Our customers build light robot joints around 60 mm servo motors. They need a closed, greased strain wave reducer to bolt between motor and arm; we sell it without the motor.

1. Volume: 1,500 a year, in one size and ratio.
2. Ratio: 51 to 1 with the housing held, output turning the same way as the motor.
3. Output torque: 16 N m rated, 33 N m at every start and stop.
4. Arm load: 5.3 kg at 300 mm on a level arm, with no other bearing in the joint.
5. Input: 3,500 rpm mean. The drive limits the motor to 0.45 N m continuous and 0.9 N m peak.
6. Backlash at the output: under 30 arc seconds.
7. Motor face: pilot 50 mm, 3 mm high; four M4 screws on a 70 mm circle; shaft 14 x 30 mm with a 5 mm key. Customers must fit and remove the motor without opening the greased space, and its alignment error must not load the gear.
8. Robot frame: 80 mm recess, with twelve M3 threads on a 74 mm circle in its floor.
9. Arm: 64 mm recess, sixteen M3 screws on a 54 mm circle, at 18 degree spacing with every fifth place left free.
10. Size: at most 95 mm across and 60 mm from motor face to output face. Mass: at most 1.0 kg.
11. Surroundings: 0 to 70 °C, dusty, any attitude, no grease leaks. Nothing has to pass through the axis.
12. Shop: a small precision firm with CNC lathes and mills, gear hobbing, broaching, grinding of rounds and flats, sheet metal work, welding and printing. Outside suppliers do castings, forgings, mouldings, heat treatment and coatings, and sell bearings, seals and fasteners.

---

**What the joint asks of the gear**

1. **Torque at the input.** At 16 N m the motor side needs 16 / 51 = 0.31 N m before losses, and at 33 N m it needs 0.65 N m. Against the 0.45 and 0.9 N m allowed, the gear must be at least 70% efficient when rated and 72% at the peak.

2. **Tilt.** The arm load gives 5.3 x 9.81 x 0.3 = 15.6 N m, which can act as torque or as tilt, depending on attitude.

**Layout: a hat, not a cup**

3. **Which gear stands still.** I hold a 100-tooth flexspline and let a 102-tooth circular spline turn. One input turn moves the output by two teeth: 102 / 2 = 51, in the same sense.

4. **Hat or cup.** A cup is screwed down through its floor, inside a bore of about 42 mm, so the screws stand on a circle of about 32 mm. An M3 at 2 N m clamps with 2 / (0.2 x 0.003) = 3.3 kN. With friction of 0.15 it holds 8 N m there, so 33 N m with half as much again in reserve takes seven screws and a boss, just where the motor shaft needs room. A hat's brim sits on the frame's own 74 mm circle, where each screw holds 18 N m. The price is a thin diaphragm that bends with every wave.

5. **Output bearing.** Two thin ball bearings side by side, 7 mm between centres, would each see 15.6 / 0.007 = 2.2 kN from tilt, and would need adjusting. One bought crossed roller bearing, 47 x 80 x 17, is rated for 111 N m of tilt. Its outside is the frame's pilot, and its rings carry both screw circles.

**Teeth that mesh by bending**

6. **Module.** The bought flexible bearing, 41.72 mm outside, sets the diameter. A stock 0.4 module, 20 degree hob gives 100 teeth there with a profile shift of 4.5. Double-arc flanks would share load better, but need a special hob.

7. **Wave.** The cam measures 31.1 x 29.5 mm and moves the flexspline 0.4 mm out and in. On the long axis its tips reach radius 22.25, past the circular spline's tips at 21.8: 0.45 mm of engagement. On the short axis they pass 0.35 mm clear.

8. **Slope.** The barrel opens as a cone: 0.4 mm over the 25 mm from diaphragm to balls, or 0.016 a mm. The tooth gaps deepen toward the open end to match. A plain hobbing machine cannot feed on a slope, so the hob follows in steps of about 1 mm. I estimate that this leaves 0.01 mm of variation in flank gap.

9. **Flexspline.** The barrel is 0.2 mm thick. At 33 N m its shear is 33,000 / (2π x 20.96² x 0.2) = 60 MPa. Under the teeth, in the plane of the balls, the wall is 0.44 mm, and the wave bends it by 210,000 x 0.22 x 3 x 0.4 / 21.1² = 125 MPa, without the notch at the tooth roots, which must be reckoned in before release. The diaphragm is about 0.32 mm thick in the knee, 0.13 at the waist and 0.25 near the brim: thin where it must flex, thick where it joins. It is cut from 42CrMo4 bar sold at 30 to 36 HRC. Hardening after turning would warp a wall held to 0.01 mm.

10. **Backlash at the teeth.** Tooth thickness is held within 0.005 mm each way. Cams are made over 0.04 mm each way on the long axis and sorted in classes of 0.004. Each gear set takes the smallest class that leaves no play.

**A motor shaft that must not steer the gear**

11. **Cam drive.** A cam fixed to the motor shaft would force the motor's alignment error into the mesh, put the cam's thrust on the motor and leave the grease open to it. Instead the shaft is locked in a hub with a blind bore, and the hub drives the cam through a bronze Oldham insert. The cam can float 0.2 mm sideways and centres itself in the teeth.

12. **Hub bearing.** One 6805 C3 carries the hub. The thrust is about 2 x 33 / 0.0436 x 0.07 x tan 30° = 61 N, call it 60 N, both ways, against a static rating of 2.9 kN. A second bearing, 7 mm wide, would find room on the hub inside the hat, but it would fight the motor's own two. The 6805 sits in a neck that reaches into the hat, under a lip, and is held by a snap ring without lugs. A lugged circlip would reach in to about 28 mm and rub on the turning inner ring, 28.8 mm across.

13. **Coupling play.** Each slot has 0.02 mm. Over half-lengths of 10.9 and 13.8 mm that is 0.0033 rad, or 13 arc seconds after the 51 to 1. Inserts are gauged and matched to keep it under 20.

14. **Fitting the motor.** Two M4 set screws, 120 degrees apart, bear on the shaft and not on the key. A key reaches them through a plugged hole on the dry side of the input seal.

**Keeping grease in and screws short**

15. **Seals.** FKM lip seals run on the hub (30 mm) and on the bearing's inner ring (59 mm). The hub's surface moves at π x 0.03 x 3,500 / 60 = 5.5 m/s. Four NBR O-rings close the bolted faces.

16. **Holding screws.** Four M3 screws at each end, 14 mm long in the adapter and 20 mm in the disc, hold the unit together before it is installed. Alone they hold 4 x 3.33 x 0.15 x 27 = 54 N m at the output. In service the customer's screws pass through the same stacks and add to them.

17. **Adapter boss.** The frame's screw heads come within 29.3 mm of the centre plane. A 58 mm square boss clears them by 0.3 mm as drawn; a 60 mm one would not. The boss's tolerance, 0.15 mm a side, and the screws' 0.25 mm of play in their holes can use that up, so the boss must become a little narrower.

**How each piece is made**

- Motor adapter and output disc: 6061-T6 bar, turned, milled and anodised. Nearly every face locates or seals, so a casting would still need most of this machining.
- Flexspline: turned thick, bored, turned thin on a mandrel, drilled, hobbed, topped. The diaphragm's tapers stay under 3 degrees so that a boring bar clears them.
- Circular spline: 42CrMo4 at 30 to 36 HRC, turned, drilled, broached, face ground, blackened. Its gaps are straight and run right through for the broach.
- Cam: 42CrMo4, turned, then its oval finish-milled and gauged, as we grind only rounds and flats.
- Hub: 42CrMo4, turned, milled, slotted, seal track hardened; track, bearing seat and bore ground in one holding.
- Oldham insert: phosphor bronze, turned, then milled from both sides.
- Bought: three bearings, seals, O-rings, circlips, snap ring, washer, screws, dowels.

There are no cables or hoses.

**Order of assembly**

1. From the motor side: 6805, snap ring, input seal, then the hub with its set screws, with a tube backing the bearing's inner ring. Fit the plug.
2. From the gear side: hub circlip, Oldham insert, dowel, O-ring, flexspline.
3. O-ring and crossed roller bearing; four screws from the motor side; output seal over a sleeve.
4. Push in the cam with its flexible bearing. The barrel is still free and springs oval. Fit washer and circlip.
5. Slide in the circular spline with its O-ring, a tooth over the gap at each end of the long axis.
6. About 10 g of lithium grease, then the disc with its dowel and O-ring, and four screws.
7. Run in; test starting torque (13 N cm at most on the first units, then less), backlash and leaks.

To change a motor, remove the plug, turn the hub to each set screw and loosen it, then undo four M4 screws. On a lifting axis the brake leaves with the motor and the arm would drop, so the arm must be propped or slung before the brake is released by hand or the M4 screws are undone.

**Check against the brief**

- Volume, 1,500 a year: suits bar work; capacity for sorting and matching to be proved.
- Ratio: met, 51 to 1.
- 16 and 33 N m: to be tested. With only 19 mm from diaphragm to balls, I estimate that the diaphragm would swing by 335 to 345 MPa each way from a start to a stop at 33 N m, against an endurance of about 345. That is almost no margin, and we cannot shot-peen. So the barrel is 6 mm longer, to bend the diaphragm less. The thrust's share stays: near the brim it is about 60 / (2π x 26.5) x 4.2 x 6 / 0.25² = 145 MPa. The other 200 MPa comes nearly all from the wave and falls as 19 / 25, which makes 145 + 200 x 0.76 = 297, or about 300 MPa. The reserve is about 15%, which is still thin: if the diaphragm tears, the arm drops even with the motor braked. Whether it is enough is the first thing to fatigue test; if it isn't, the diaphragm must be redrawn. Whether a lifting arm needs a catch of its own is a question for the buyer, still open.
- Arm load: tilt met, 15.6 N m against 111 N m. As torque it falls within the rated 16 N m, to be tested as above.
- Speed and motor torque: to be tested; needs 70% efficiency when rated and 72% at the peak. That leaves 0.45 - 0.31 = 0.14 N m and 0.9 - 0.65 = 0.25 N m for losses. A unit that needs 28 N cm to start would overrun both, so the starting test allows 13 N cm on the first units. The limit must come lower before release, as the load adds losses of its own. How much lower, and whether the input seal and a mesh without play can keep to it, has to be measured.
- Backlash: 13 arc seconds reckoned from the coupling, each unit tested to 20; to be proved.
- Motor, frame and arm faces: met in size and pattern. Motor: 50 mm recess, 9.5 mm deep for the 3 mm pilot, four M4 on 70 mm, 14 mm bore with 5 mm keyway. Frame: 80 mm outside, twelve holes on 74 mm; room for the screw heads waits for the narrower boss. Arm: 64 mm outside, sixteen holes on 54 mm. The shaft has 1 mm to spare in the hub.
- Motor change without opening the greased space: met, as plug and set screws lie outside the input seal: their holes end within 9.2 mm of the motor face, and the seal begins at 9.5 mm.
- Motor alignment: the cam can float 0.2 mm; the side load left on the gear is to be tested.
- Size: met, 84 mm across against 95 and 58.5 mm long against 60.
- Mass: 0.96 kg estimated, with the grease, against 1.0 kg allowed. The barrel's extra 6 mm takes about 52 g of steel in the circular spline, 23 g in the hub and 3 g in barrel and screws; to be weighed.
- 0 to 70 °C, dust, and leaks in any attitude: to be tested.
- Cost: not costed.

Trade-offs I accept: stepped hobbing, and a milled cam that must be sorted. Not settled: the gear can be driven backward, so a lifting axis needs a braked motor. The buyer must be asked whether all such axes will have one.

design.py (build123d, millimetres) builds the pieces and their assembly, and ends with product, the parts list, where each made piece names the folder of its shop programs. Its other words: bodies: what moves as one, the first standing still; joins: how the copies of a body hold; joints: a tree, each at 0 in the pose drawn; flexible: thin and springy; couples: gears, screws, belts and cables; order: each copy with the way it comes from, and how far; show: about six seconds of the product at work; teeth: the notes of a comb; bends: pressed aside as the other moves; part_of: the larger machine; yearly: how many are made in a year; spec: the ratings, loads, sizes and flows of such a product; tools: tool points with their payload; tolerances: datums, sizes and fits that matter, by piece. Part 1 of 2:

FILE: design.py
"""Enclosed strain wave reducer, size 17, hat type, with an adapter for a 60 mm servo motor.

The cam bends the fixed flexspline (100 teeth) into the circular spline (102 teeth) at both ends of its long
axis. One input turn moves the circular spline, the bearing's inner ring and the disc on by two teeth:
51 to 1 with the housing held, 50 to 1 reversed with the disc held. Rated 16 N m, 33 N m at start and stop.
The motor's shaft is locked in the hub, which drives the cam through an Oldham coupling: the cam centres itself in the mesh.
"""
import math
from collections import namedtuple

from build123d import *


EDGE, LEAD, HOLE_BREAK = 0.5, 0.3, 0.2  # chamfers on outer edges, on seats and spigots, and on holes
SLIP = 0.01  # a spigot is h6 in its recess: it is drawn in the middle of that band, and stated as js6
PRESS, PRESS_BORE = 0.01, 0.02  # interference of a bought part on a steel shaft, and in an aluminium bore
END_PLAY = 0.05  # between a circlip and what it keeps

# Hole patterns and holding screws
FRAME_PCD, FRAME_HOLES, FRAME_HOLE = 74, 12, 3.5  # through outer ring, brim and flange, for the frame's M3 screws
LOAD_PCD, LOAD_PLACES, LOAD_HOLE = 54, 20, 3.4  # through disc and circular spline, to M3 threads in the inner ring
HOLD_SCREWS, HOLD_ANGLE = 4, 15  # holding screws at each end; the adapter's stand between two frame holes
SCREW_D, SCREW_PITCH, SCREW_L, OUTPUT_SCREW_L = 3, 0.5, 14, 20  # ISO 4762 M3x14 in the adapter, M3x20 in the disc, grade 12.9
SCREW_HEAD_D, SCREW_HEAD_H, SCREW_KEY = 5.5, 3, 2.5
SCREW_HOLE, SINK_D, SINK_DEPTH = 3.4, 6, 3.2
OUTPUT_ANGLE = 3.5
DOWEL_D, DOWEL_L, DOWEL_ANGLE = 2.5, 6, 225  # one clocks the flexspline, one the disc
DOWEL_SEAT, DOWEL_HOLE = DOWEL_D - PRESS_BORE, 2.6  # reamed tight in the aluminium, free in the spline
FRAME_DOWEL_IN, LOAD_DOWEL_IN, DOWEL_SPARE = 4.2, 3.2, 0.5  # how far each is pressed in, and the room under it

# Motor adapter; its face is that of a 60 mm servo: pilot 50, four M4 on 70, shaft 14 x 30
BOSS_W, BOSS_D, BOSS_H = 58, 76, 15  # the flats leave room for the heads of the frame's screws
FLANGE_D, FLANGE_H = 84, 10.5
RECESS_DEPTH = 4  # takes the flexspline's brim and centres the output bearing
PILOT_D, PILOT_DEPTH = 50, 9.5
MOTOR_PCD, MOTOR_HOLES, MOTOR_ANGLE = 70, 4, 45
MOTOR_THREAD, MOTOR_PITCH, MOTOR_DEPTH = 4, 0.7, 8
NECK_OUTSIDE, LIP_BORE, LIP_H = 40, 34.5, 1  # the neck reaches into the flexspline and holds the input bearing under its lip
LOCK_Z = 6.5  # height of the hub's set screws, and of the plugged hole through which a key reaches them
ACCESS_THREAD, ACCESS_PITCH, ACCESS_L = 5, 0.8, 6  # the plug is an ISO 7380 M5x6
ACCESS_HEAD_D, ACCESS_HEAD_H, ACCESS_KEY = 9.5, 2.75, 3  # its head seats on the boss's flat

# Output bearing, crossed rollers 47 x 80 x 17
RING_D, RING_H, INNER_D = 80, 16, 59
RING_BORE, RING_THREAD_DEPTH = 61, 10
INNER_H, INNER_THREAD_DEPTH = 16.5, 6
INNER_LIFT, INNER_RELIEF = 0.5, 1.5  # room for the flexspline's diaphragm to move
INNER_SEAT, INNER_SEAT_DEPTH, INNER_BORE = 47, 6.5, 45.5
INNER_LEAD_D, INNER_LEAD_H = 57.8, 1  # the 30 degree cone that opens the output seal's lip
TRACK_D, TRACK_Z = 60, 6
ROLLER_D, ROLLER_L, ROLLERS = 4, 3.8, 42
PLUG_D, PLUG_ANGLE, PLUG_PIN_D, PLUG_PIN_L = 6, 135, 2, 12  # closes the hole through which the rollers went in

# Gearing: both sets of teeth are stub involutes with the same shift, which closes the flanks on the cam's long axis
MODULE, PRESSURE_ANGLE, SHIFT = 0.4, 20, 4.5
FLEX_TEETH, SPLINE_TEETH = 100, 102
RATIO = SPLINE_TEETH / (SPLINE_TEETH - FLEX_TEETH)
FIRST_GAP = 180 / SPLINE_TEETH - OUTPUT_ANGLE  # of the circular spline, from its first screw hole
WAVE = MODULE  # how far the cam moves the flexspline out on its long axis, and in on its short one, in the plane of the balls
FLEX_TIP_D, FLEX_FACE, ROOT_ROUND = 43.7, 8.5, 0.08
SPLINE_TIP_D, SPLINE_ROOT_D = 43.6, 44.65  # on the short axis the flexspline's tips pass inside these
TIP_RELIEF, TIP_RELIEF_H = 0.04, 0.08  # the circular spline's tips are eased, so that a loaded tooth enters free
# The bent barrel is a cone, 0.016 a mm. The gaps run deeper toward the open end by as much, and beyond the balls by a little
# more: the flanks bear along the whole face, and most over the balls
SLOPE_IN, SLOPE_OUT = 0.016, 0.025
# Pairing sets the backlash. Tooth thickness is held within TOOTH_BAND and run-out within TOOTH_RUNOUT on both splines, and read over pins.
# Cams of one girth are made more or less oval, over CAM_SPREAD each way on the long axis, and sorted in classes of CAM_CLASS. Each gear set takes the
# smallest class that leaves no play at the teeth, and must then start at 13 N cm or less
TOOTH_BAND, TOOTH_RUNOUT = 0.005, 0.01
CAM_SPREAD, CAM_CLASS, CAM_FORM = 0.04, 0.004, 0.005

# Flexspline. Its diaphragm bends with the wave and carries the cam's thrust both ways: it is thick at knee and root, and thin between
FLEX_BORE, FLEX_WALL, FLEX_H = 41.72, 0.2, 31  # a long barrel bends the diaphragm less
BRIM_BORE, BRIM_H = 63, 2
KNEE_T, DIAPHRAGM, ROOT_T = 0.4, 0.12, 0.28  # its thickness at the bore, at the waist and at the brim, to the corners of the underside's two tapers
DIAPHRAGM_D = 53  # the waist; both tapers stay under the 3 degrees that a boring bar clears
KNEE_R, KNEE_INSIDE_R, BLEND_R, BRIM_R = 2, 2.1, 15, 0.8  # where it meets the barrel, outside and inside, at the waist, and where it meets the brim
WALL_BAND = 0.01  # each way, on the barrel's outside and on both faces of the diaphragm
TOOTH_RAMP = 1.5  # the toothed band runs out into the barrel over this length
MOUTH, MOUTH_L = 0.15, 0.6  # the lead-in on which the oval bearing's corner spreads the round barrel

# Circular spline and output disc
SPLINE_D, SPLINE_H = 60, 12.5
SPIGOT_H, SPLINE_BORE = 2, 43.4  # the bore before the teeth are cut
DISC_D, DISC_H = 64, 7.5
DISC_RECESS = 2  # centres the disc on the circular spline
POCKET_D, POCKET_DEPTH = 43, 3  # room for grease, and for the ends of cam and hub

# Flexible bearing 30.30 x 41.72
CAM_D = 30.3
WAVE_INNER_W, WAVE_OUTER_W, WAVE_CORNER = 6.68, 6.16, 0.4
WAVE_BALL, WAVE_BALLS = 4, 23
WAVE_SUNK = 4  # its balls run this far inside the flexspline's open end
WAVE_PITCH_D = (CAM_D + FLEX_BORE) / 2

# Input bearing 6805. It locates the hub both ways and takes the cam's thrust, 60 N at 33 N m. No radial load of the gear
# reaches it, so its outer ring is a slip fit, whose play and the motor pilot's let the motor's shaft find its own axis.
MAIN_BORE, MAIN_D, MAIN_W = 25, 37, 7
MAIN_BALL, MAIN_BALLS = 3.2, 15
MAIN_SUNK = 4.5  # from the input seal to the bearing

# Input hub; bore and keyway to DIN 6885 for a 14 mm shaft. It goes in from the motor side: the seal's lip
# slides up the cone from its air side, and meets neither the bearing's seat nor the set screws' holes.
HUB_D, HUB_Z = 30, 3.5
BORE_D, BORE_DEPTH, KEY_W, KEY_DEPTH = 14, 27.5, 5, 2.3
SET_THREAD, SET_PITCH, SET_L, SET_KEY = 4, 0.7, 5, 2  # ISO 4026 M4x5
SET_SUNK, SET_ANGLES = 0.5, (90, 210)  # backed off until a motor is fitted; both bear on its shaft, clear of the key
SHOULDER_D, SEAL_CONE = 27, 3  # the bearing's shoulder, and the length of the seal's lead-in to DIN 3760
JOURNAL_D, HEAD_D = MAIN_BORE + PRESS, 24.8  # the bearing's seat, and what it passes on its way there
RELIEF_D, RELIEF_W = 24.4, 1.3  # run-out for the grinding wheel
RUNOUT_D, RUNOUT_W = 20, 2.5  # groove in which the keyway ends
BORE_DRILL, BORE_POINT = 13, 2.4
STUB_D, STUB_END = 10, 1.2  # passes through insert and cam, and carries their washer and circlip

# Oldham coupling: the hub's tongue slides in the insert along x, and the insert's tongue in the cam along y
TONGUE_W, TONGUE_H, TONGUE_PLAY = 12, 2, 0.02  # the play of both slots makes 13 arc seconds at the output
SLOT_FIT, TONGUE_FIT, FLANK_PLACE = "JS7", "js7", 0.01  # the widths are gauged, and each unit takes an insert that keeps it under 20 arc seconds
SLOT_DEPTH = TONGUE_H + 0.1
INSERT_D, INSERT_H, HUB_WEB = 30, 3.2, 8
FLOAT_BORE = STUB_D + 0.4  # insert and cam may stand 0.2 off the hub's axis
WASHER_D, WASHER_T = 16, 1  # DIN 988 10 x 16 x 1

# Wave generator cam
COLLAR_D = 33  # the flexible bearing's shoulder
NECK_D, NECK_EDGE, NECK_BORE = 28, 1.5, 20

# Circlips to DIN 471: groove diameter and width, thickness, width opposite the gap, lug height and width, gap, plier hole
Clip = namedtuple("Clip", "groove slot t b lug wide gap hole")
CAM_CLIP = Clip(26.6, 1.6, 1.5, 3.2, 4.7, 4, 4.2, 2)
HUB_CLIP = Clip(23.9, 1.3, 1.2, 3, 4.4, 4, 4.2, 2)
STUB_CLIP = Clip(9.6, 1.1, 1, 1.8, 3.3, 3, 2.4, 1.5)

# The circlip in the adapter is a snap ring for bores, SB 37. It has no lugs, so it touches the input bearing's outer ring only.
# Groove diameter and width, thickness, radial width, gap between its tips, and the slant of its ends
SnapRing = namedtuple("SnapRing", "groove slot t b gap slant")
BORE_CLIP = SnapRing(38.2, 1.6, 1.5, 2.3, 5, 30)

# Seals; an O-ring is bore and cord, its groove inner diameter, outer diameter and depth
OUT_SEAL_D, OUT_SEAL_W = 68, 5
IN_SEAL_D, IN_SEAL_W = 42, 5
ADAPTER_ORING, ADAPTER_GROOVE = (65, 1.5), (64.1, 68.1, 1.15)
BRIM_ORING, BRIM_GROOVE = (65, 1), (64.4, 67.2, 0.75)
SPIGOT_ORING, SPIGOT_GROOVE = (47.5, 0.65), (47.2, 49.2, 0.5)
DISC_ORING, DISC_GROOVE = (45.5, 0.65), (45, 47, 0.5)

# Heights over the motor face
ADAPTER_H = BOSS_H + FLANGE_H
BRIM_Z = ADAPTER_H - RECESS_DEPTH
SEAL_TOP = PILOT_DEPTH + IN_SEAL_W
MAIN_Z = SEAL_TOP + MAIN_SUNK
MAIN_TOP = MAIN_Z + MAIN_W
NECK_TOP = MAIN_TOP + LIP_H
BORE_CLIP_Z = MAIN_Z - END_PLAY - BORE_CLIP.t  # a circlip lies against the far wall of its groove
HUB_CLIP_TOP = MAIN_TOP + END_PLAY + HUB_CLIP.t
BORE_END = HUB_Z + BORE_DEPTH
INSERT_Z = BORE_END + HUB_WEB
CAM_FOOT = INSERT_Z + INSERT_H
RING_Z = BRIM_Z + BRIM_H
INNER_Z = RING_Z + INNER_LIFT
SPLINE_Z = INNER_Z + INNER_H
DISC_Z = SPLINE_Z + SPLINE_H
DISC_WEB = DISC_H - DISC_RECESS
TOP_Z = DISC_Z + DISC_WEB
WAVE_Z = BRIM_Z + FLEX_H - WAVE_SUNK
CAM_Z = WAVE_Z - WAVE_INNER_W / 2
CLIP_Z = CAM_Z + WAVE_INNER_W
CAM_TOP = CLIP_Z + CAM_CLIP.slot + NECK_EDGE
WASHER_Z = CLIP_Z + END_PLAY
STUB_CLIP_TOP = WASHER_Z + WASHER_T + STUB_CLIP.t
HUB_TOP = STUB_CLIP_TOP + STUB_END
END_D = FLEX_TIP_D - 2 * SLOPE_OUT * WAVE_SUNK  # the flexspline's tips at its open end

UP = (Align.CENTER, Align.CENTER, Align.MIN)


def polar(radius, angle):
    return radius * math.cos(math.radians(angle)), radius * math.sin(math.radians(angle))


def circle_of(pcd, count, start=0):
    return [polar(pcd / 2, start + k * 360 / count) for k in range(count)]


FRAME_POINTS = circle_of(FRAME_PCD, FRAME_HOLES)
BRIM_SCREW_POINTS = circle_of(FRAME_PCD, HOLD_SCREWS, HOLD_ANGLE)
MOTOR_POINTS = circle_of(MOTOR_PCD, MOTOR_HOLES, MOTOR_ANGLE)
SPLINE_POINTS = circle_of(LOAD_PCD, LOAD_PLACES)
DISC_SCREW_POINTS = SPLINE_POINTS[:: LOAD_PLACES // HOLD_SCREWS]
LOAD_POINTS = [p for p in SPLINE_POINTS if p not in DISC_SCREW_POINTS]
FRAME_DOWEL = polar(FRAME_PCD / 2, DOWEL_ANGLE)
LOAD_DOWEL = polar(LOAD_PCD / 2, DOWEL_ANGLE)


def half_section(*corners):
    """The half section of a round piece from (diameter, z) corners; a third number chamfers that corner."""
    with BuildSketch(Plane.XZ) as section:
        Polygon(*[(c[0] / 2, c[1]) for c in corners], align=None)
        for d, z, size in [c for c in corners if len(c) > 2]:
            chamfer(section.vertices().sort_by_distance((d / 2, z, 0))[0], size)
    return section.sketch


def face_groove(groove, z, way):
    inner, outer, depth = groove
    return half_section((inner, z), (outer, z), (outer, z + way * depth), (inner, z + way * depth))


def radial_plane(radius, angle, z):
    return Plane((*polar(radius, angle), z), z_dir=(*polar(1, angle), 0))


def from_below(points, z):
    return [Plane((x, y, z), z_dir=(0, 0, -1)) for x, y in points]


def make_motor_adapter():
    groove_top = BORE_CLIP_Z + BORE_CLIP.slot
    with BuildPart() as adapter:
        revolve(half_section(
            (PILOT_D, 0, EDGE), (BOSS_D, 0, LEAD), (BOSS_D, BOSS_H), (FLANGE_D, BOSS_H, EDGE), (FLANGE_D, ADAPTER_H, EDGE),
            (RING_D, ADAPTER_H, LEAD), (RING_D, BRIM_Z), (NECK_OUTSIDE, BRIM_Z), (NECK_OUTSIDE, NECK_TOP, EDGE), (LIP_BORE, NECK_TOP),
            (LIP_BORE, MAIN_TOP), (MAIN_D, MAIN_TOP), (MAIN_D, groove_top), (BORE_CLIP.groove, groove_top), (BORE_CLIP.groove, BORE_CLIP_Z),
            (MAIN_D, BORE_CLIP_Z), (MAIN_D, SEAL_TOP, EDGE), (IN_SEAL_D, SEAL_TOP), (IN_SEAL_D, PILOT_DEPTH, EDGE), (PILOT_D, PILOT_DEPTH)), Axis.Z)
        with BuildSketch(Plane.XZ) as flat:  # one side of the square boss, with its chamfer
            Polygon((BOSS_W / 2 - LEAD, 0), (BOSS_D, 0), (BOSS_D, BOSS_H), (BOSS_W / 2, BOSS_H), (BOSS_W / 2, LEAD), align=None)
        for angle in range(0, 360, 90):
            extrude(flat.sketch.rotate(Axis.Z, angle), BOSS_D / 2, both=True, mode=Mode.SUBTRACT)
        revolve(face_groove(ADAPTER_GROOVE, BRIM_Z, -1), Axis.Z, mode=Mode.SUBTRACT)
        with Locations(*from_below(FRAME_POINTS, BOSS_H)):
            CounterSinkHole(FRAME_HOLE / 2, FRAME_HOLE / 2 + HOLE_BREAK, FLANGE_H, 90)
        with Locations(*from_below(BRIM_SCREW_POINTS, BOSS_H)):
            CounterBoreHole(SCREW_HOLE / 2, SINK_D / 2, SINK_DEPTH, FLANGE_H)
            CounterSinkHole(SINK_D / 2, SINK_D / 2 + HOLE_BREAK, SINK_DEPTH, 90)
        with Locations(*from_below(MOTOR_POINTS, 0)):
            CounterSinkHole(MOTOR_THREAD / 2, MOTOR_THREAD / 2 + HOLE_BREAK, MOTOR_DEPTH, 90)
            Hole((MOTOR_THREAD - MOTOR_PITCH) / 2, MOTOR_DEPTH + 4 * MOTOR_PITCH)
        with Locations((*FRAME_DOWEL, BRIM_Z)):
            Hole(DOWEL_SEAT / 2, FRAME_DOWEL_IN + DOWEL_SPARE)
        with Locations(radial_plane(BOSS_W / 2, SET_ANGLES[0], LOCK_Z)):
            CounterSinkHole(ACCESS_THREAD / 2, ACCESS_THREAD / 2 + HOLE_BREAK, BOSS_W - PILOT_D, 90)
    return adapter.part


def flank_angle(d, teeth, shift):
    """Half the angle that a flexspline's tooth, or a circular spline's gap, spans at diameter d."""
    alpha = math.radians(PRESSURE_ANGLE)
    there = math.acos(MODULE * teeth * math.cos(alpha) / d)
    involute = lambda a: math.tan(a) - a
    return math.degrees((math.pi / 2 + 2 * shift * math.tan(alpha)) / teeth + involute(alpha) - involute(there))


def shift_at(z):
    """The profile shift of the flexspline's teeth at the height z over its brim's face."""
    past_balls = z - (FLEX_H - WAVE_SUNK)
    return SHIFT - past_balls * (SLOPE_OUT if past_balls > 0 else SLOPE_IN) / MODULE


def tooth_gap(z):
    """The section at the height z of one gap between the flexspline's teeth, on +x."""
    shift = shift_at(z)
    root_d = MODULE * (FLEX_TEETH + 2 * shift - 2.5)
    low, high = root_d + 2 * ROOT_ROUND, FLEX_TIP_D + MODULE / 8
    flank = [(d / 2, 180 / FLEX_TEETH - flank_angle(d, FLEX_TEETH, shift)) for d in (low, (low + high) / 2, high)]
    with BuildLine(mode=Mode.PRIVATE) as gap:
        left = ThreePointArc(*[polar(r, a) for r, a in flank])
        right = ThreePointArc(*[polar(r, -a) for r, a in flank])
        ThreePointArc(left @ 0, (root_d / 2, 0), right @ 0)
        Line(left @ 1, right @ 1)
    return Pos(0, 0, z) * Face(gap.wire())


def make_flexspline():
    """Round, as it is cut. The oval bearing is drawn WAVE into it: fitted, it springs the teeth that far into mesh on x, and out of mesh on y."""
    barrel_d = FLEX_BORE + 2 * FLEX_WALL
    knee, waist, root = (FLEX_BORE, BRIM_H - KNEE_T), (DIAPHRAGM_D, BRIM_H - DIAPHRAGM), (BRIM_BORE, BRIM_H - ROOT_T)
    band, balls = FLEX_H - FLEX_FACE, FLEX_H - WAVE_SUNK
    with BuildPart() as gap:
        loft([tooth_gap(z) for z in (band - TOOTH_RAMP, balls, FLEX_H + LEAD)], ruled=True)
    with BuildPart() as flexspline:
        with BuildSketch(Plane.XZ) as section:
            Polygon(*[(d / 2, z) for d, z in [
                (BRIM_BORE, 0), (RING_D - SLIP, 0), (RING_D - SLIP, BRIM_H), (barrel_d, BRIM_H), (barrel_d, band - TOOTH_RAMP),
                (FLEX_TIP_D, band), (FLEX_TIP_D, balls), (END_D, FLEX_H), (FLEX_BORE + 2 * MOUTH, FLEX_H), (FLEX_BORE, FLEX_H - MOUTH_L),
                knee, waist, root]], align=None)
            corner = lambda d, z: section.vertices().sort_by_distance((d / 2, z, 0))[0]
            fillet(corner(barrel_d, BRIM_H), KNEE_R)
            fillet(corner(*knee), KNEE_INSIDE_R)
            fillet(corner(*waist), BLEND_R)
            fillet(corner(*root), BRIM_R)
            chamfer([corner(BRIM_BORE, 0), corner(RING_D, 0), corner(RING_D, BRIM_H), corner(END_D, FLEX_H)], LEAD)
        revolve(axis=Axis.Z)
        with PolarLocations(0, FLEX_TEETH):  # a gap lies on +x
            add(gap.part, mode=Mode.SUBTRACT)
        with Locations(*FRAME_POINTS, *BRIM_SCREW_POINTS):
            Hole(FRAME_HOLE / 2)
        with Locations(FRAME_DOWEL):
            Hole(DOWEL_HOLE / 2)
    return flexspline.part


def spline_flank():
    """One side of a gap in the circular spline as (radius, angle): the eased tip, then the involute's start, middle and end."""
    start = SPLINE_TIP_D + 2 * TIP_RELIEF_H
    flank = [(d / 2, flank_angle(d, SPLINE_TEETH, SHIFT)) for d in (SPLINE_TIP_D, start, (start + SPLINE_ROOT_D) / 2, SPLINE_ROOT_D)]
    return [(SPLINE_TIP_D / 2, flank[0][1] + math.degrees(2 * TIP_RELIEF / SPLINE_TIP_D)), *flank[1:]]


def make_circular_spline():
    """The teeth's ends are chamfered, to find the mesh on the bent flexspline."""
    with BuildLine() as gap:
        left, right = [[polar(r, side * a) for r, a in spline_flank()] for side in (1, -1)]
        Polyline(left[1], left[0], (SPLINE_BORE / 2, 0), right[0], right[1])
        ThreePointArc(*left[1:])
        ThreePointArc(*right[1:])
        Line(left[-1], right[-1])
    with BuildPart() as spline:
        revolve(half_section(
            (SPLINE_TIP_D, -SPIGOT_H, LEAD), (INNER_SEAT - SLIP, -SPIGOT_H, LEAD), (INNER_SEAT - SLIP, 0),
            (SPLINE_D - SLIP, 0, LEAD), (SPLINE_D - SLIP, SPLINE_H, LEAD), (SPLINE_TIP_D, SPLINE_H, LEAD)), Axis.Z)
        revolve(face_groove(SPIGOT_GROOVE, 0, 1), Axis.Z, mode=Mode.SUBTRACT)
        with BuildSketch(Plane.XY.offset(-SPIGOT_H)):
            with PolarLocations(0, SPLINE_TEETH, FIRST_GAP):
                add(Face(gap.wire()))
        extrude(amount=SPIGOT_H + SPLINE_H, mode=Mode.SUBTRACT)
        with Locations(*SPLINE_POINTS):
            Hole(SCREW_HOLE / 2)
        with Locations(LOAD_DOWEL):
            Hole(DOWEL_HOLE / 2)
    return spline.part


def make_output_disc():
    """z = 0 is the face that seats on the circular spline. The load's pilot is the 64 h7 outside."""
    with BuildPart() as disc:
        revolve(half_section(
            (0, POCKET_DEPTH), (POCKET_D, POCKET_DEPTH), (POCKET_D, 0), (SPLINE_D, 0), (SPLINE_D, -DISC_RECESS, LEAD), (DISC_D, -DISC_RECESS, LEAD),
            (DISC_D, DISC_WEB, EDGE), (0, DISC_WEB)), Axis.Z)
        revolve(face_groove(DISC_GROOVE, 0, 1), Axis.Z, mode=Mode.SUBTRACT)
        with Locations(Plane.XY.offset(DISC_WEB)):
            with Locations(*LOAD_POINTS):
                CounterSinkHole(LOAD_HOLE / 2, LOAD_HOLE / 2 + HOLE_BREAK, DISC_WEB, 90)
            with Locations(*DISC_SCREW_POINTS):
                CounterBoreHole(SCREW_HOLE / 2, SINK_D / 2, SINK_DEPTH, DISC_WEB)
                CounterSinkHole(SINK_D / 2, SINK_D / 2 + HOLE_BREAK, SINK_DEPTH, 90)
        with Locations(LOAD_DOWEL):
            Hole(DOWEL_SEAT / 2, LOAD_DOWEL_IN + DOWEL_SPARE)
    return disc.part


def beside_tongue(plane, foot):
    """The section of what is cut away on both sides of an Oldham tongue, with its lead-in."""
    half, top = (TONGUE_W - TONGUE_PLAY) / 2, foot + TONGUE_H
    with BuildSketch(plane) as sides:
        Polygon((half, foot), (COLLAR_D, foot), (COLLAR_D, top), (half - LEAD, top), (half, top - LEAD), align=None)
        mirror(about=Plane.YZ)
    return sides.sketch


def make_input_hub():
    """z = 0 is the motor face. The keyway and the tongue lie along x."""
    tongue_top, runout_z = INSERT_Z + TONGUE_H, BORE_END - RUNOUT_W
    hub_groove, stub_groove = HUB_CLIP_TOP - HUB_CLIP.slot, STUB_CLIP_TOP - STUB_CLIP.slot
    with BuildPart() as hub:
        revolve(half_section(
            (BORE_D, HUB_Z, EDGE), (HUB_D, HUB_Z, EDGE), (HUB_D, SEAL_TOP), (SHOULDER_D, SEAL_TOP + SEAL_CONE), (SHOULDER_D, MAIN_Z),
            (RELIEF_D, MAIN_Z), (RELIEF_D, MAIN_Z + RELIEF_W), (JOURNAL_D, MAIN_Z + RELIEF_W), (JOURNAL_D, hub_groove, LEAD),
            (HUB_CLIP.groove, hub_groove), (HUB_CLIP.groove, HUB_CLIP_TOP), (HEAD_D, HUB_CLIP_TOP), (HEAD_D, tongue_top, LEAD),
            (STUB_D - SLIP, tongue_top), (STUB_D - SLIP, stub_groove), (STUB_CLIP.groove, stub_groove), (STUB_CLIP.groove, STUB_CLIP_TOP),
            (STUB_D - SLIP, STUB_CLIP_TOP), (STUB_D - SLIP, HUB_TOP, EDGE), (0, HUB_TOP),
            (0, BORE_END + BORE_POINT), (BORE_DRILL, BORE_END), (RUNOUT_D, BORE_END), (RUNOUT_D, runout_z), (BORE_D, runout_z)), Axis.Z)
        extrude(beside_tongue(Plane.YZ, INSERT_Z), HEAD_D, both=True, mode=Mode.SUBTRACT)
        with BuildSketch(Plane.XY.offset(HUB_Z)):
            Rectangle(BORE_D / 2 + KEY_DEPTH, KEY_W, align=(Align.MIN, Align.CENTER))
        extrude(amount=BORE_DEPTH, mode=Mode.SUBTRACT)
        with Locations(*[radial_plane(HUB_D / 2, angle, LOCK_Z) for angle in SET_ANGLES]):
            Hole(SET_THREAD / 2, HUB_D / 2)
    return hub.part


def make_oldham_insert():
    """z = 0 lies on the hub. The slot runs along x, the tongue along y."""
    with BuildPart() as insert:
        revolve(half_section((FLOAT_BORE, 0), (INSERT_D, 0, LEAD), (INSERT_D, INSERT_H + TONGUE_H, LEAD), (FLOAT_BORE, INSERT_H + TONGUE_H)), Axis.Z)
        extrude(beside_tongue(Plane.XZ, INSERT_H), INSERT_D, both=True, mode=Mode.SUBTRACT)
        Box(2 * INSERT_D, TONGUE_W, SLOT_DEPTH, align=UP, mode=Mode.SUBTRACT)
    return insert.part


def oval(d):
    """Half axes of a ring of diameter d on the cam."""
    return d / 2 + WAVE, d / 2 - WAVE


def make_wave_generator_cam():
    """z = 0 is the motor face. The cam's long axis lies along x, and its slot along y."""
    groove_top = CLIP_Z + CAM_CLIP.slot
    with BuildPart() as cam:
        revolve(half_section(
            (FLOAT_BORE, CAM_FOOT), (COLLAR_D, CAM_FOOT, LEAD), (COLLAR_D, CAM_Z), (CAM_CLIP.groove, CAM_Z), (CAM_CLIP.groove, groove_top),
            (NECK_D, groove_top), (NECK_D, CAM_TOP, LEAD), (NECK_BORE, CAM_TOP, LEAD), (NECK_BORE, CLIP_Z), (FLOAT_BORE, CLIP_Z, LEAD)), Axis.Z)
        with BuildSketch(Plane.XY.offset(CAM_Z)):
            Ellipse(*oval(CAM_D))
            Circle(CAM_CLIP.groove / 2, mode=Mode.SUBTRACT)
        extrude(amount=WAVE_INNER_W)
        chamfer(cam.edges().filter_by(GeomType.ELLIPSE).sort_by(Axis.Z)[-1], LEAD)
        with Locations((0, 0, CAM_FOOT)):
            Box(TONGUE_W, 2 * COLLAR_D, SLOT_DEPTH, align=UP, mode=Mode.SUBTRACT)
    return cam.part


# Crossed roller bearing, bought. z = 0 is the outer ring's lower face.
VEE = ROLLER_D / math.sqrt(2)


def outer_ring_section():
    lip = VEE - (RING_BORE - TRACK_D) / 2
    return half_section(
        (RING_BORE, 0, EDGE), (RING_D - SLIP, 0, LEAD), (RING_D - SLIP, RING_H, EDGE), (OUT_SEAL_D, RING_H, LEAD), (OUT_SEAL_D, RING_H - OUT_SEAL_W),
        (RING_BORE, RING_H - OUT_SEAL_W), (RING_BORE, TRACK_Z + lip), (TRACK_D + 2 * VEE, TRACK_Z), (RING_BORE, TRACK_Z - lip))


def make_bearing_outer_ring():
    """Its 80 h7 outside and its twelve holes are the frame's mounting face."""
    with BuildPart() as ring:
        revolve(outer_ring_section(), Axis.Z)
        revolve(face_groove(BRIM_GROOVE, 0, 1), Axis.Z, mode=Mode.SUBTRACT)
        with Locations(Plane.XY.offset(RING_H)), Locations(*FRAME_POINTS):
            CounterSinkHole(FRAME_HOLE / 2, FRAME_HOLE / 2 + HOLE_BREAK, RING_H, 90)
        with Locations(*BRIM_SCREW_POINTS):
            Hole(SCREW_D / 2, RING_THREAD_DEPTH)
            Hole((SCREW_D - SCREW_PITCH) / 2, RING_THREAD_DEPTH + 4 * SCREW_PITCH)
        with Locations(radial_plane(0, PLUG_ANGLE, TRACK_Z)):
            Cylinder(PLUG_D / 2, RING_D, align=UP, mode=Mode.SUBTRACT)
        with Locations(polar(FRAME_PCD / 2, PLUG_ANGLE)):
            Hole(PLUG_PIN_D / 2, PLUG_PIN_L)
    return ring.part


def make_loading_plug():
    with BuildPart() as plug:
        revolve(outer_ring_section(), Axis.Z)
        with Locations(radial_plane(0, PLUG_ANGLE, TRACK_Z)):
            Cylinder(PLUG_D / 2, RING_D, align=UP, mode=Mode.INTERSECT)
        with Locations(polar(FRAME_PCD / 2, PLUG_ANGLE)):
            Hole(PLUG_PIN_D / 2, PLUG_PIN_L)
    return plug.part


def make_plug_pin():
    with BuildPart() as pin:
        Cylinder(PLUG_PIN_D / 2, PLUG_PIN_L, align=UP)
    return pin.part


def make_bearing_inner_ring():
    top, lip = INNER_LIFT + INNER_H, VEE - (TRACK_D - INNER_D) / 2
    with BuildPart() as ring:
        revolve(half_section(
            (INNER_BORE, INNER_LIFT, INNER_RELIEF), (INNER_D, INNER_LIFT), (INNER_D, TRACK_Z - lip), (TRACK_D - 2 * VEE, TRACK_Z),
            (INNER_D, TRACK_Z + lip), (INNER_D, top - INNER_LEAD_H), (INNER_LEAD_D, top), (INNER_SEAT, top, 0.2),
            (INNER_SEAT, top - INNER_SEAT_DEPTH), (INNER_BORE, top - INNER_SEAT_DEPTH)), Axis.Z)
        with Locations(Plane.XY.offset(top)), Locations(*SPLINE_POINTS):
            Hole(SCREW_D / 2, INNER_THREAD_DEPTH)
            Hole((SCREW_D - SCREW_PITCH) / 2, INNER_THREAD_DEPTH + 3 * SCREW_PITCH)
    return ring.part


def make_roller():
    with BuildPart() as roller:
        Cylinder(ROLLER_D / 2, ROLLER_L)
        chamfer(roller.edges().filter_by(GeomType.CIRCLE), 0.2)
    return roller.part


# Flexible bearing, bought, as it sits on the cam. z = 0 is the plane of its balls.
def wave_ball_points():
    a, b = oval(WAVE_PITCH_D)
    return [(a * x, b * y) for x, y in circle_of(2, WAVE_BALLS)]


def oval_race(inner, outer, width, corner=0):
    with BuildPart() as race:
        with BuildSketch():
            Ellipse(*oval(outer))
            Ellipse(*oval(inner), mode=Mode.SUBTRACT)
        extrude(amount=width / 2, both=True)
        if corner:
            chamfer(race.edges().filter_by(GeomType.ELLIPSE).sort_by(SortBy.LENGTH)[-2:], corner)
        with BuildLine() as track:
            EllipticalCenterArc((0, 0), *oval(WAVE_PITCH_D), arc_size=360)
        with BuildSketch(Plane(track.line @ 0, x_dir=(0, 0, 1), z_dir=(0, 1, 0))):
            Circle(WAVE_BALL / 2)
        sweep(path=track.line, mode=Mode.SUBTRACT)
    return race.part


def make_wave_inner_ring():
    return oval_race(CAM_D, WAVE_PITCH_D - 0.75 * WAVE_BALL, WAVE_INNER_W)


def make_wave_outer_ring():
    return oval_race(WAVE_PITCH_D + 0.75 * WAVE_BALL, FLEX_BORE, WAVE_OUTER_W, WAVE_CORNER)


def make_wave_ball():
    with BuildPart() as ball:
        Sphere(WAVE_BALL / 2)
    return ball.part


def make_wave_cage():
    with BuildPart() as cage:
        with BuildSketch(Plane.XY.offset(-0.7 * WAVE_BALL)):
            Ellipse(*oval(WAVE_PITCH_D + 0.45 * WAVE_BALL))
            Ellipse(*oval(WAVE_PITCH_D - 0.45 * WAVE_BALL), mode=Mode.SUBTRACT)
        extrude(amount=WAVE_BALL)
        with Locations(*wave_ball_points()):
            Sphere(WAVE_BALL / 2 + 0.03, mode=Mode.SUBTRACT)
    return cage.part


# Input bearing, circlips and washer, bought. They stand on z = 0.
def ball_race(seat, pitch, width, ball):
    land = pitch + math.copysign(0.7 * ball, seat - pitch)
    with BuildPart() as race:
        revolve(half_section((seat, 0, LEAD), (land, 0), (land, width), (seat, width, LEAD)), Axis.Z)
        with Locations((0, 0, width / 2)):
            Torus(pitch / 2, ball / 2, mode=Mode.SUBTRACT)
    return race.part


def ball_row(pitch, width, ball, count):
    with BuildPart() as row:
        with Locations((0, 0, width / 2)):
            Cylinder(pitch / 2 + 0.2 * ball, 0.3 * ball)
            Cylinder(pitch / 2 - 0.2 * ball, 0.3 * ball, mode=Mode.SUBTRACT)
            with PolarLocations(pitch / 2, count):
                Sphere(ball / 2)
    return row.part


MAIN_PITCH_D = (MAIN_BORE + MAIN_D) / 2


def make_main_outer_ring():
    return ball_race(MAIN_D, MAIN_PITCH_D, MAIN_W, MAIN_BALL)


def make_main_inner_ring():
    return ball_race(MAIN_BORE, MAIN_PITCH_D, MAIN_W, MAIN_BALL)


def make_main_balls():
    return ball_row(MAIN_PITCH_D, MAIN_W, MAIN_BALL, MAIN_BALLS)


def shaft_circlip(size):
    inner, across = size.groove / 2, (size.gap + size.wide) / 2
    down = math.sqrt((inner + size.lug - size.hole) ** 2 - across**2)
    with BuildPart() as clip:
        with BuildSketch() as flat:
            with Locations((0, 0.2 * size.b)):
                Circle(inner + 0.8 * size.b)
            with Locations((-across, -0.6 * inner), (across, -0.6 * inner)):
                Rectangle(size.wide, inner + size.lug, align=(Align.CENTER, Align.MAX))
            Circle(inner + size.lug, mode=Mode.INTERSECT)
            Circle(inner, mode=Mode.SUBTRACT)
            Rectangle(size.gap, inner + 2 * size.lug, align=(Align.CENTER, Align.MAX), mode=Mode.SUBTRACT)
            fillet(flat.vertices(), 0.15 * size.b)
            with Locations((-across, -down), (across, -down)):
                Circle(size.hole / 2, mode=Mode.SUBTRACT)
        extrude(amount=size.t)
    return clip.part


def make_cam_circlip():
    return shaft_circlip(CAM_CLIP)


def make_hub_circlip():
    return shaft_circlip(HUB_CLIP)


def make_stub_circlip():
    return shaft_circlip(STUB_CLIP)


def make_bore_circlip():
    """Its ends are undercut, so that a pick lifts it out of the groove."""
    size = BORE_CLIP
    outer, inner = size.groove / 2, size.groove / 2 - size.b
    tip = math.sqrt(inner**2 - (size.gap / 2) ** 2)
    heel = size.gap / 2 + (outer - tip) * math.tan(math.radians(size.slant))
    with BuildPart() as clip:
        with BuildSketch():
            Circle(outer)
            Circle(inner, mode=Mode.SUBTRACT)
            Polygon((0, 0), (-size.gap / 2, -tip), (-heel, -outer), (heel, -outer), (size.gap / 2, -tip), align=None, mode=Mode.SUBTRACT)
        extrude(amount=size.t)
    return clip.part


def make_thrust_washer():
    with BuildPart() as washer:
        Cylinder(WASHER_D / 2, WASHER_T, align=UP)
        Hole(STUB_D / 2)
    return washer.part


# Seals, bought. Lip seals are drawn as fitted; free, their rubber is 0.2 over the bore, and the lips are under the shaft.
def lip_seal(shaft, outside, width):
    """The air side lies on z = 0; the sprung lip faces the grease, and a dust lip the air."""
    room = outside - shaft
    case = [(0.93, 0), (1, 0.1), (1, 0.9), (0.93, 1), (0.76, 1), (0.72, 0.95), (0.72, 0.28)]
    lips = [(0.3, 0.28), (0.25, 0.42), (0.3, 0.56), (0.3, 0.76), (0.36, 0.8), (0.36, 0.88), (0.3, 0.95), (0.23, 0.95),
            (0, 0.72), (0.2, 0.28), (0, 0.1), (0, 0.04), (0.22, 0)]
    with BuildPart() as seal:
        revolve(half_section(*[(shaft + a * room, b * width) for a, b in case], *[(shaft + 2 * a * width, b * width) for a, b in lips]), Axis.Z)
        with Locations((0, 0, 0.66 * width)):
            Torus(shaft / 2 + 0.34 * width, 0.07 * width)  # garter spring
    return seal.part


def make_output_seal():
    return lip_seal(INNER_D, OUT_SEAL_D, OUT_SEAL_W)


def make_input_seal():
    return lip_seal(HUB_D, IN_SEAL_D, IN_SEAL_W)


def o_ring(bore, cord):
    with BuildPart() as ring:
        Torus((bore + cord) / 2, cord / 2)
    return ring.part


def make_adapter_o_ring():
    return o_ring(*ADAPTER_ORING)


def make_brim_o_ring():
    return o_ring(*BRIM_ORING)


def make_spigot_o_ring():
    return o_ring(*SPIGOT_ORING)


def make_disc_o_ring():
    return o_ring(*DISC_ORING)


# Fasteners, bought
def cap_screw(length):
    with BuildPart() as screw:
        revolve(half_section((0, -length), (SCREW_D, -length, 0.35), (SCREW_D, 0), (SCREW_HEAD_D, 0), (SCREW_HEAD_D, SCREW_HEAD_H, 0.3), (0, SCREW_HEAD_H)), Axis.Z)
        with BuildSketch(Plane.XY.offset(SCREW_HEAD_H)):
            RegularPolygon(SCREW_KEY / 2, 6, major_radius=False)
        extrude(amount=-0.55 * SCREW_HEAD_H, mode=Mode.SUBTRACT)
    return screw.part


def make_cap_screw():
    return cap_screw(SCREW_L)


def make_output_screw():
    return cap_screw(OUTPUT_SCREW_L)


def make_set_screw():
    with BuildPart() as screw:
        revolve(half_section((0, -SET_L), (SET_THREAD, -SET_L, 0.12 * SET_THREAD), (SET_THREAD, 0), (0, 0)), Axis.Z)
        with BuildSketch():
            RegularPolygon(SET_KEY / 2, 6, major_radius=False)
        extrude(amount=-0.39 * SET_L, mode=Mode.SUBTRACT)
    return screw.part


def make_access_plug():
    shank, rim, crown = ACCESS_THREAD / 2, (ACCESS_HEAD_D / 2, 0.15 * ACCESS_HEAD_H), (0.2 * ACCESS_HEAD_D, ACCESS_HEAD_H)
    tip = 0.12 * ACCESS_THREAD
    with BuildPart() as plug:
        with BuildSketch(Plane.XZ):
            with BuildLine():
                Polyline(crown, (0, ACCESS_HEAD_H), (0, -ACCESS_L), (shank - tip, -ACCESS_L), (shank, tip - ACCESS_L), (shank, 0), (rim[0], 0), rim)
                RadiusArc(crown, rim, 0.55 * ACCESS_HEAD_D)
            make_face()
        revolve(axis=Axis.Z)
        with BuildSketch(Plane.XY.offset(ACCESS_HEAD_H)):
            RegularPolygon(ACCESS_KEY / 2, 6, major_radius=False)
        extrude(amount=-0.6 * ACCESS_HEAD_H, mode=Mode.SUBTRACT)
    return plug.part


def make_dowel():
    with BuildPart() as dowel:
        Cylinder(DOWEL_D / 2, DOWEL_L, align=UP)
        chamfer(dowel.edges().filter_by(GeomType.CIRCLE), DOWEL_D / 10)
    return dowel.part

if __name__ == "__main__":
    screw, set_screw, dowel, roller, ball = make_cap_screw(), make_set_screw(), make_dowel(), make_roller(), make_wave_ball()
    output_screw = make_output_screw()
    turned = Rot(0, 0, OUTPUT_ANGLE)
    over = Rot(180, 0, 0)
    assembly = Compound(children=[
        Pos(0, 0, 0) * make_motor_adapter(),  # Motor adapter-1
        Pos(0, 0, BRIM_Z) * make_flexspline(),  # Flexspline-1
        Pos(0, 0, SPLINE_Z) * turned * make_circular_spline(),  # Circular spline-1
        Pos(0, 0, DISC_Z) * turned * make_output_disc(),  # Output disc-1
        Pos(0, 0, 0) * make_wave_generator_cam(),  # Wave generator cam-1
        Pos(0, 0, 0) * make_input_hub(),  # Input hub-1
        Pos(0, 0, INSERT_Z) * make_oldham_insert(),  # Oldham insert-1
        Pos(0, 0, RING_Z) * make_bearing_outer_ring(),  # Output bearing outer ring-1
        Pos(0, 0, RING_Z) * turned * make_bearing_inner_ring(),  # Output bearing inner ring-1
        *[Rot(0, 0, k * 360 / ROLLERS) * Pos(TRACK_D / 2, 0, RING_Z + TRACK_Z) * Rot(0, 45 * (-1) ** k, 0) * roller for k in range(ROLLERS)],  # Crossed roller
        Pos(0, 0, RING_Z) * make_loading_plug(),  # Roller loading plug-1
        Pos(*polar(FRAME_PCD / 2, PLUG_ANGLE), RING_Z) * make_plug_pin(),  # Loading plug pin-1
        Pos(0, 0, WAVE_Z) * make_wave_inner_ring(),  # Flexible bearing inner ring-1
        Pos(0, 0, WAVE_Z) * make_wave_outer_ring(),  # Flexible bearing outer ring-1
        *[Pos(x, y, WAVE_Z) * ball for x, y in wave_ball_points()],  # Flexible bearing ball
        Pos(0, 0, WAVE_Z) * make_wave_cage(),  # Flexible bearing cage-1
        Pos(0, 0, CLIP_Z) * make_cam_circlip(),  # Circlip-1
        Pos(0, 0, WASHER_Z) * make_thrust_washer(),  # Thrust washer-1
        Pos(0, 0, STUB_CLIP_TOP - STUB_CLIP.t) * make_stub_circlip(),  # Stub circlip-1
        Pos(0, 0, HUB_CLIP_TOP - HUB_CLIP.t) * make_hub_circlip(),  # Hub circlip-1
        Pos(0, 0, BORE_CLIP_Z) * make_bore_circlip(),  # Bore circlip-1
        Pos(0, 0, MAIN_Z) * make_main_outer_ring(),  # Input bearing outer ring-1
        Pos(0, 0, MAIN_Z) * make_main_inner_ring(),  # Input bearing inner ring-1
        Pos(0, 0, MAIN_Z) * make_main_balls(),  # Input bearing balls-1
        Pos(0, 0, RING_Z + RING_H) * over * make_output_seal(),  # Output shaft seal-1
        Pos(0, 0, PILOT_DEPTH) * make_input_seal(),  # Input shaft seal-1
        Pos(0, 0, BRIM_Z - ADAPTER_GROOVE[2] / 2) * make_adapter_o_ring(),  # Adapter O-ring-1
        Pos(0, 0, RING_Z + BRIM_GROOVE[2] / 2) * make_brim_o_ring(),  # Brim O-ring-1
        Pos(0, 0, SPLINE_Z + SPIGOT_GROOVE[2] / 2) * make_spigot_o_ring(),  # Spigot O-ring-1
        Pos(0, 0, DISC_Z + DISC_GROOVE[2] / 2) * make_disc_o_ring(),  # Disc O-ring-1
        *[Pos(x, y, BOSS_H + SINK_DEPTH) * over * screw for x, y in BRIM_SCREW_POINTS],  # Holding screw, thread lock
        *[turned * Pos(x, y, TOP_Z - SINK_DEPTH) * output_screw for x, y in DISC_SCREW_POINTS],  # Output screw, thread lock
        *[radial_plane(HUB_D / 2 - SET_SUNK, angle, LOCK_Z).location * set_screw for angle in SET_ANGLES],  # Hub set screw, thread lock
        radial_plane(BOSS_W / 2, SET_ANGLES[0], LOCK_Z).location * make_access_plug(),  # Access plug, thread lock-1
        Pos(*FRAME_DOWEL, BRIM_Z - FRAME_DOWEL_IN) * dowel,  # Dowel-1
        turned * Pos(*LOAD_DOWEL, DISC_Z + LOAD_DOWEL_IN - DOWEL_L) * dowel,  # Dowel-2
    ])


def copies(name, last, first=1):
    return [f"{name}-{k}" for k in range(first, last + 1)]


def tapped(points, z0, z1):
    return [{"male": False, "d": SCREW_D, "pitch": SCREW_PITCH, "from": [x, y, z0], "to": [x, y, z1]} for x, y in points]


def part_of_unit(unit, grams, finish="ground steel", material="bearing steel", **more):
    return {"bought": unit, "material": material, "finish": finish, "grams": grams, **more}


def fit(d, z, size, **more):
    return {"at": [d / 2, 0, z], "size": size, **more}


def level(d, z, place, angle=0):
    return {"at": [*polar(d / 2, angle), z], "place": place}


def floor_of(groove, z, way):
    return {"at": [(groove[0] + groove[1]) / 4, 0, z + way * groove[2]], "place": 0.03}


def circlip(kind, d, size, grams):
    return {"bought": f"{kind} {d} x {size.t}, groove {size.groove} x {size.slot}", "material": "spring steel", "finish": "blackened spring steel", "grams": grams}


def nitrile(size):
    return {"bought": "ORING {}x{}".format(*size), "material": "rubber NBR", "finish": "black rubber"}


OUTPUT_BEARING = "crossed roller bearing 47 x 80 x 17 for a size 17 hat gear, static 16.1 kN, tilting moment 111 N m"
WAVE_BEARING = "flexible ball bearing 30.30 x 41.72 x 6.68, P4"
MAIN_BEARING = "deep groove ball bearing 6805 C3, 25 x 37 x 7, static 2.9 kN"
ROLLER_COPIES, BALL_COPIES = copies("Crossed roller", ROLLERS), copies("Flexible bearing ball", WAVE_BALLS)
WAVE_COPIES = ["Flexible bearing inner ring-1", "Flexible bearing outer ring-1", "Flexible bearing cage-1", *BALL_COPIES]
ABOVE, BELOW = [0, 0, 1], [0, 0, -1]

product = {
    "name": "Strain wave reducer, size 17, enclosed, with servo motor adapter",
    "yearly": 1500,
    "part_of": "robot joint",
    "pieces": {
        "Motor adapter": {"folder": "motor_adapter", "material": "aluminium 6061-T6", "finish": "anodised aluminium"},
        "Output disc": {"folder": "output_disc", "material": "aluminium 6061-T6", "finish": "anodised aluminium"},
        "Flexspline": {"folder": "flexspline", "material": "alloy steel 42CrMo4", "finish": "bright steel", "flexible": True},
        "Circular spline": {"folder": "circular_spline", "material": "alloy steel 42CrMo4", "finish": "blackened steel"},
        "Wave generator cam": {"folder": "wave_generator_cam", "material": "alloy steel 42CrMo4", "finish": "bright steel"},
        "Input hub": {"folder": "input_hub", "material": "alloy steel 42CrMo4", "finish": "bright steel"},
        "Oldham insert": {"folder": "oldham_insert", "material": "phosphor bronze", "finish": "bronze"},
        "Output bearing outer ring": part_of_unit(OUTPUT_BEARING, 205, "blackened steel", threads=tapped(BRIM_SCREW_POINTS, 0, RING_THREAD_DEPTH)),
        "Output bearing inner ring": part_of_unit(OUTPUT_BEARING, 118, "blackened steel",
                                                  threads=tapped(SPLINE_POINTS, INNER_LIFT + INNER_H, INNER_LIFT + INNER_H - INNER_THREAD_DEPTH)),
        "Crossed roller": part_of_unit(OUTPUT_BEARING, 0.37),
        "Roller loading plug": part_of_unit(OUTPUT_BEARING, 2, "blackened steel"),
        "Loading plug pin": part_of_unit(OUTPUT_BEARING, 0.3),
        "Flexible bearing inner ring": part_of_unit(WAVE_BEARING, 6),
        "Flexible bearing outer ring": part_of_unit(WAVE_BEARING, 7),
        "Flexible bearing ball": part_of_unit(WAVE_BEARING, 0.26),
        "Flexible bearing cage": part_of_unit(WAVE_BEARING, 0.4, "#d9c9a0 plastic", "PA6"),
        "Circlip": circlip("shaft circlip DIN 471", NECK_D, CAM_CLIP, 2.7),
        "Hub circlip": circlip("shaft circlip DIN 471", MAIN_BORE, HUB_CLIP, 1.8),
        "Stub circlip": circlip("shaft circlip DIN 471", STUB_D, STUB_CLIP, 0.4),
        "Bore circlip": circlip("bore circlip without lugs, snap ring SB", MAIN_D, BORE_CLIP, 2.9),
        "Thrust washer": {"bought": f"shim ring {STUB_D} x {WASHER_D} x {WASHER_T}, steel, DIN 988", "material": "steel strip, cold rolled", "finish": "steel", "grams": 1},
        "Input bearing outer ring": part_of_unit(MAIN_BEARING, 11),
        "Input bearing inner ring": part_of_unit(MAIN_BEARING, 8),
        "Input bearing balls": part_of_unit(MAIN_BEARING, 3),
        "Output shaft seal": {"bought": "rotary shaft seal 59 x 68 x 5, type AS, FKM", "material": "rubber FKM", "finish": "#4a2e24 rubber", "grams": 7},
        "Input shaft seal": {"bought": f"rotary shaft seal {HUB_D} x {IN_SEAL_D} x {IN_SEAL_W}, type AS, FKM", "material": "rubber FKM", "finish": "black rubber", "grams": 5},
        "Adapter O-ring": nitrile(ADAPTER_ORING),
        "Brim O-ring": nitrile(BRIM_ORING),
        "Spigot O-ring": nitrile(SPIGOT_ORING),
        "Disc O-ring": nitrile(DISC_ORING),
        "Holding screw, thread lock": {"bought": f"ISO4762 M{SCREW_D}x{SCREW_L}", "finish": "blackened steel"},
        "Output screw, thread lock": {"bought": f"ISO4762 M{SCREW_D}x{OUTPUT_SCREW_L}", "finish": "blackened steel"},
        "Hub set screw, thread lock": {"bought": f"ISO4026 M{SET_THREAD}x{SET_L}", "finish": "blackened steel"},
        "Access plug, thread lock": {"bought": f"ISO7380 M{ACCESS_THREAD}x{ACCESS_L}", "finish": "blackened steel"},
        "Dowel": {"bought": f"ISO2338 {DOWEL_D}x{DOWEL_L}"},
    },
    # The flexible bearing's outer ring stays with the flexspline, and only its oval shape goes round with the cam.
    "bodies": {
        "housing": ["Motor adapter-1"],
        "input": ["Input hub-1", "Oldham insert-1", "Wave generator cam-1", *WAVE_COPIES, "Circlip-1", "Thrust washer-1", "Stub circlip-1", "Hub circlip-1",
                  *copies("Hub set screw, thread lock", 2), "Input bearing inner ring-1", "Input bearing balls-1"],
        "output": ["Output disc-1", "Circular spline-1", "Output bearing inner ring-1", *ROLLER_COPIES, "Spigot O-ring-1", "Disc O-ring-1", "Dowel-2",
                   *copies("Output screw, thread lock", HOLD_SCREWS)],
    },
    "joins": [
        ["Input bearing inner ring-1", "Input hub-1", "press"],
        ["Flexible bearing inner ring-1", "Wave generator cam-1", "press"],  # sprung onto the oval size for size, between shoulder and circlip
        ["Circlip-1", "Wave generator cam-1", "snap"],
        ["Hub circlip-1", "Input hub-1", "snap"],
        ["Stub circlip-1", "Input hub-1", "snap"],
        ["Bore circlip-1", "Motor adapter-1", "snap"],
        ["Input shaft seal-1", "Motor adapter-1", "press"],
        ["Output shaft seal-1", "Output bearing outer ring-1", "press"],
        ["Dowel-1", "Motor adapter-1", "press"],
        ["Dowel-2", "Output disc-1", "press"],
    ],
    "joints": [
        {"name": "input", "type": "hinge", "on": "housing", "moves": "input", "at": [0, 0, MAIN_Z + MAIN_W / 2], "axis": ABOVE},
        {"name": "output", "type": "hinge", "on": "housing", "moves": "output", "at": [0, 0, RING_Z + TRACK_Z], "axis": ABOVE},
    ],
    "couples": [{"follows": "output", "drive": "input", "ratio": 1 / RATIO, "between": ["Circular spline-1", "Flexible bearing outer ring-1"]}],
    "bends": [["Flexspline-1", "Flexible bearing outer ring-1"]],
    # The brim's and the spigot's O-rings are stuck in their grooves with grease, and go in with the piece after them
    "order": [
        {"put": ["Motor adapter-1"]},
        {"put": ["Input bearing outer ring-1", "Input bearing inner ring-1", "Input bearing balls-1"], "from": BELOW, "travel": 30},
        {"put": ["Bore circlip-1"], "from": BELOW, "travel": 35},
        {"put": ["Input shaft seal-1"], "from": BELOW, "travel": 40},
        {"group": "hub", "steps": [
            {"put": ["Input hub-1"]},
            *[{"put": [f"Hub set screw, thread lock-{k + 1}"], "from": [*polar(1, angle), 0], "travel": 15} for k, angle in enumerate(SET_ANGLES)]]},
        {"put": ["@hub"], "from": BELOW, "travel": 85},  # a tube backs the bearing's inner ring through the neck's lip
        {"put": ["Access plug, thread lock-1"], "from": [*polar(1, SET_ANGLES[0]), 0], "travel": 20},
        {"put": ["Hub circlip-1"], "from": ABOVE, "travel": 31},
        {"put": ["Oldham insert-1"], "from": ABOVE, "travel": 25},
        {"put": ["Dowel-1", "Adapter O-ring-1"], "from": ABOVE, "travel": 35},
        {"put": ["Flexspline-1"], "from": ABOVE, "travel": 45},
        {"put": ["Brim O-ring-1"], "from": ABOVE, "travel": 55},
        {"put": ["Output bearing outer ring-1", "Output bearing inner ring-1", *ROLLER_COPIES, "Roller loading plug-1", "Loading plug pin-1"], "from": ABOVE, "travel": 70},
        {"put": copies("Holding screw, thread lock", HOLD_SCREWS), "from": BELOW, "travel": 40},
        {"put": ["Output shaft seal-1"], "from": ABOVE, "travel": 80},  # greased, over a thin fitting sleeve that stands on the inner ring's cone
        {"group": "wave generator", "steps": [
            {"put": ["Wave generator cam-1"]},
            {"put": WAVE_COPIES, "from": ABOVE, "travel": 15},
            {"put": ["Circlip-1"], "from": ABOVE, "travel": 10}]},
        {"put": ["@wave generator"], "from": ABOVE, "travel": 90},  # the barrel is still free, and springs oval as the bearing enters
        {"put": ["Thrust washer-1"], "from": ABOVE, "travel": 97},
        {"put": ["Stub circlip-1"], "from": ABOVE, "travel": 100},
        {"put": ["Spigot O-ring-1"], "from": ABOVE, "travel": 112},
        {"put": ["Circular spline-1"], "from": ABOVE, "travel": 118},  # a tooth over the gap on each end of the long axis: it slides straight into mesh
        {"group": "disc", "steps": [
            {"put": ["Output disc-1"]},
            {"put": ["Dowel-2", "Disc O-ring-1"], "from": BELOW, "travel": 15}]},
        {"put": ["@disc"], "from": ABOVE, "travel": 130},
        {"put": copies("Output screw, thread lock", HOLD_SCREWS), "from": ABOVE, "travel": 155},
    ],
    "show": [{"move": {"input": 180 * RATIO}, "seconds": 3.5}, {"move": {"input": 90 * RATIO}, "seconds": 1.5}, {"move": {"input": 0}, "seconds": 1.5}],
    # It is sold without motor, brake or encoder, so it has no drives, cables or boards. It is filled with 10 g of lithium grease.
    "tools": [{"on": "Output disc-1", "at": [0, 0, TOP_Z], "payload_kg": 5.3}],  # the rated torque, on a level arm of 300
    "tolerances": {
        "Motor adapter": {"general": "ISO 2768-mK", "datums": [[*polar(FRAME_PCD / 2, MOTOR_ANGLE), BRIM_Z], [MAIN_D / 2, 0, MAIN_Z + 1]], "features": [
            fit(MAIN_D, MAIN_Z + MAIN_W / 2, "H7", ra=0.8), fit(PILOT_D, LOCK_Z, "H7", position=0.015), fit(IN_SEAL_D, PILOT_DEPTH + IN_SEAL_W / 2, "H8"),
            fit(RING_D, RING_Z, "H6", position=0.05), floor_of(ADAPTER_GROOVE, BRIM_Z, -1),
            level((LIP_BORE + MAIN_D) / 2, MAIN_TOP, 0.02), level((MAIN_D + BORE_CLIP.groove) / 2, BORE_CLIP_Z, 0.02)]},
        "Output disc": {"general": "ISO 2768-mK", "datums": [[DISC_GROOVE[1] / 2 + 1, 0, 0], [SPLINE_D / 2, 0, -DISC_RECESS / 2]], "features": [
            fit(SPLINE_D, -DISC_RECESS / 2, "H7"), fit(DISC_D, DISC_WEB / 2, "h7", position=0.05), floor_of(DISC_GROOVE, 0, 1)]},
        "Circular spline": {"general": "ISO 2768-mK", "datums": [[SPLINE_D / 2 - 0.8, 0, 0], [(INNER_SEAT - SLIP) / 2, 0, -SPIGOT_H / 2]], "features": [
            fit(INNER_SEAT - SLIP, -SPIGOT_H / 2, "js6"), fit(SPLINE_D - SLIP, SPLINE_H / 2, "js6", position=0.02), floor_of(SPIGOT_GROOVE, 0, 1),
            {"at": [*polar(SPLINE_TIP_D / 2, -OUTPUT_ANGLE), SPLINE_H / 2], "size": "JS7", "position": TOOTH_RUNOUT}],
            "teeth": {"thickness": [-TOOTH_BAND, TOOTH_BAND], "runout": TOOTH_RUNOUT}},
        "Flexspline": {"general": "ISO 2768-fH", "datums": [[BRIM_BORE / 2 + 2, 0, 0], [(RING_D - SLIP) / 2, 0, BRIM_H / 2]], "features": [
            fit(RING_D - SLIP, BRIM_H / 2, "js6"), fit(FLEX_BORE, FLEX_H - WAVE_SUNK, "H6", position=0.01, ra=0.4),
            fit(FLEX_BORE + 2 * FLEX_WALL, FLEX_H / 3, [-WALL_BAND, WALL_BAND], position=0.01, ra=0.4),
            {"at": [*polar(FLEX_TIP_D / 2, 180 / FLEX_TEETH), FLEX_H - 1.5 * WAVE_SUNK], "size": "h7", "position": TOOTH_RUNOUT},
            {**level(LOAD_PCD, BRIM_H, WALL_BAND), "ra": 0.4}],
            "diaphragm": {"underside_and_knee": [-WALL_BAND, WALL_BAND], "ra": 0.4},
            "teeth": {"thickness": [-TOOTH_BAND, TOOTH_BAND], "runout": TOOTH_RUNOUT}},
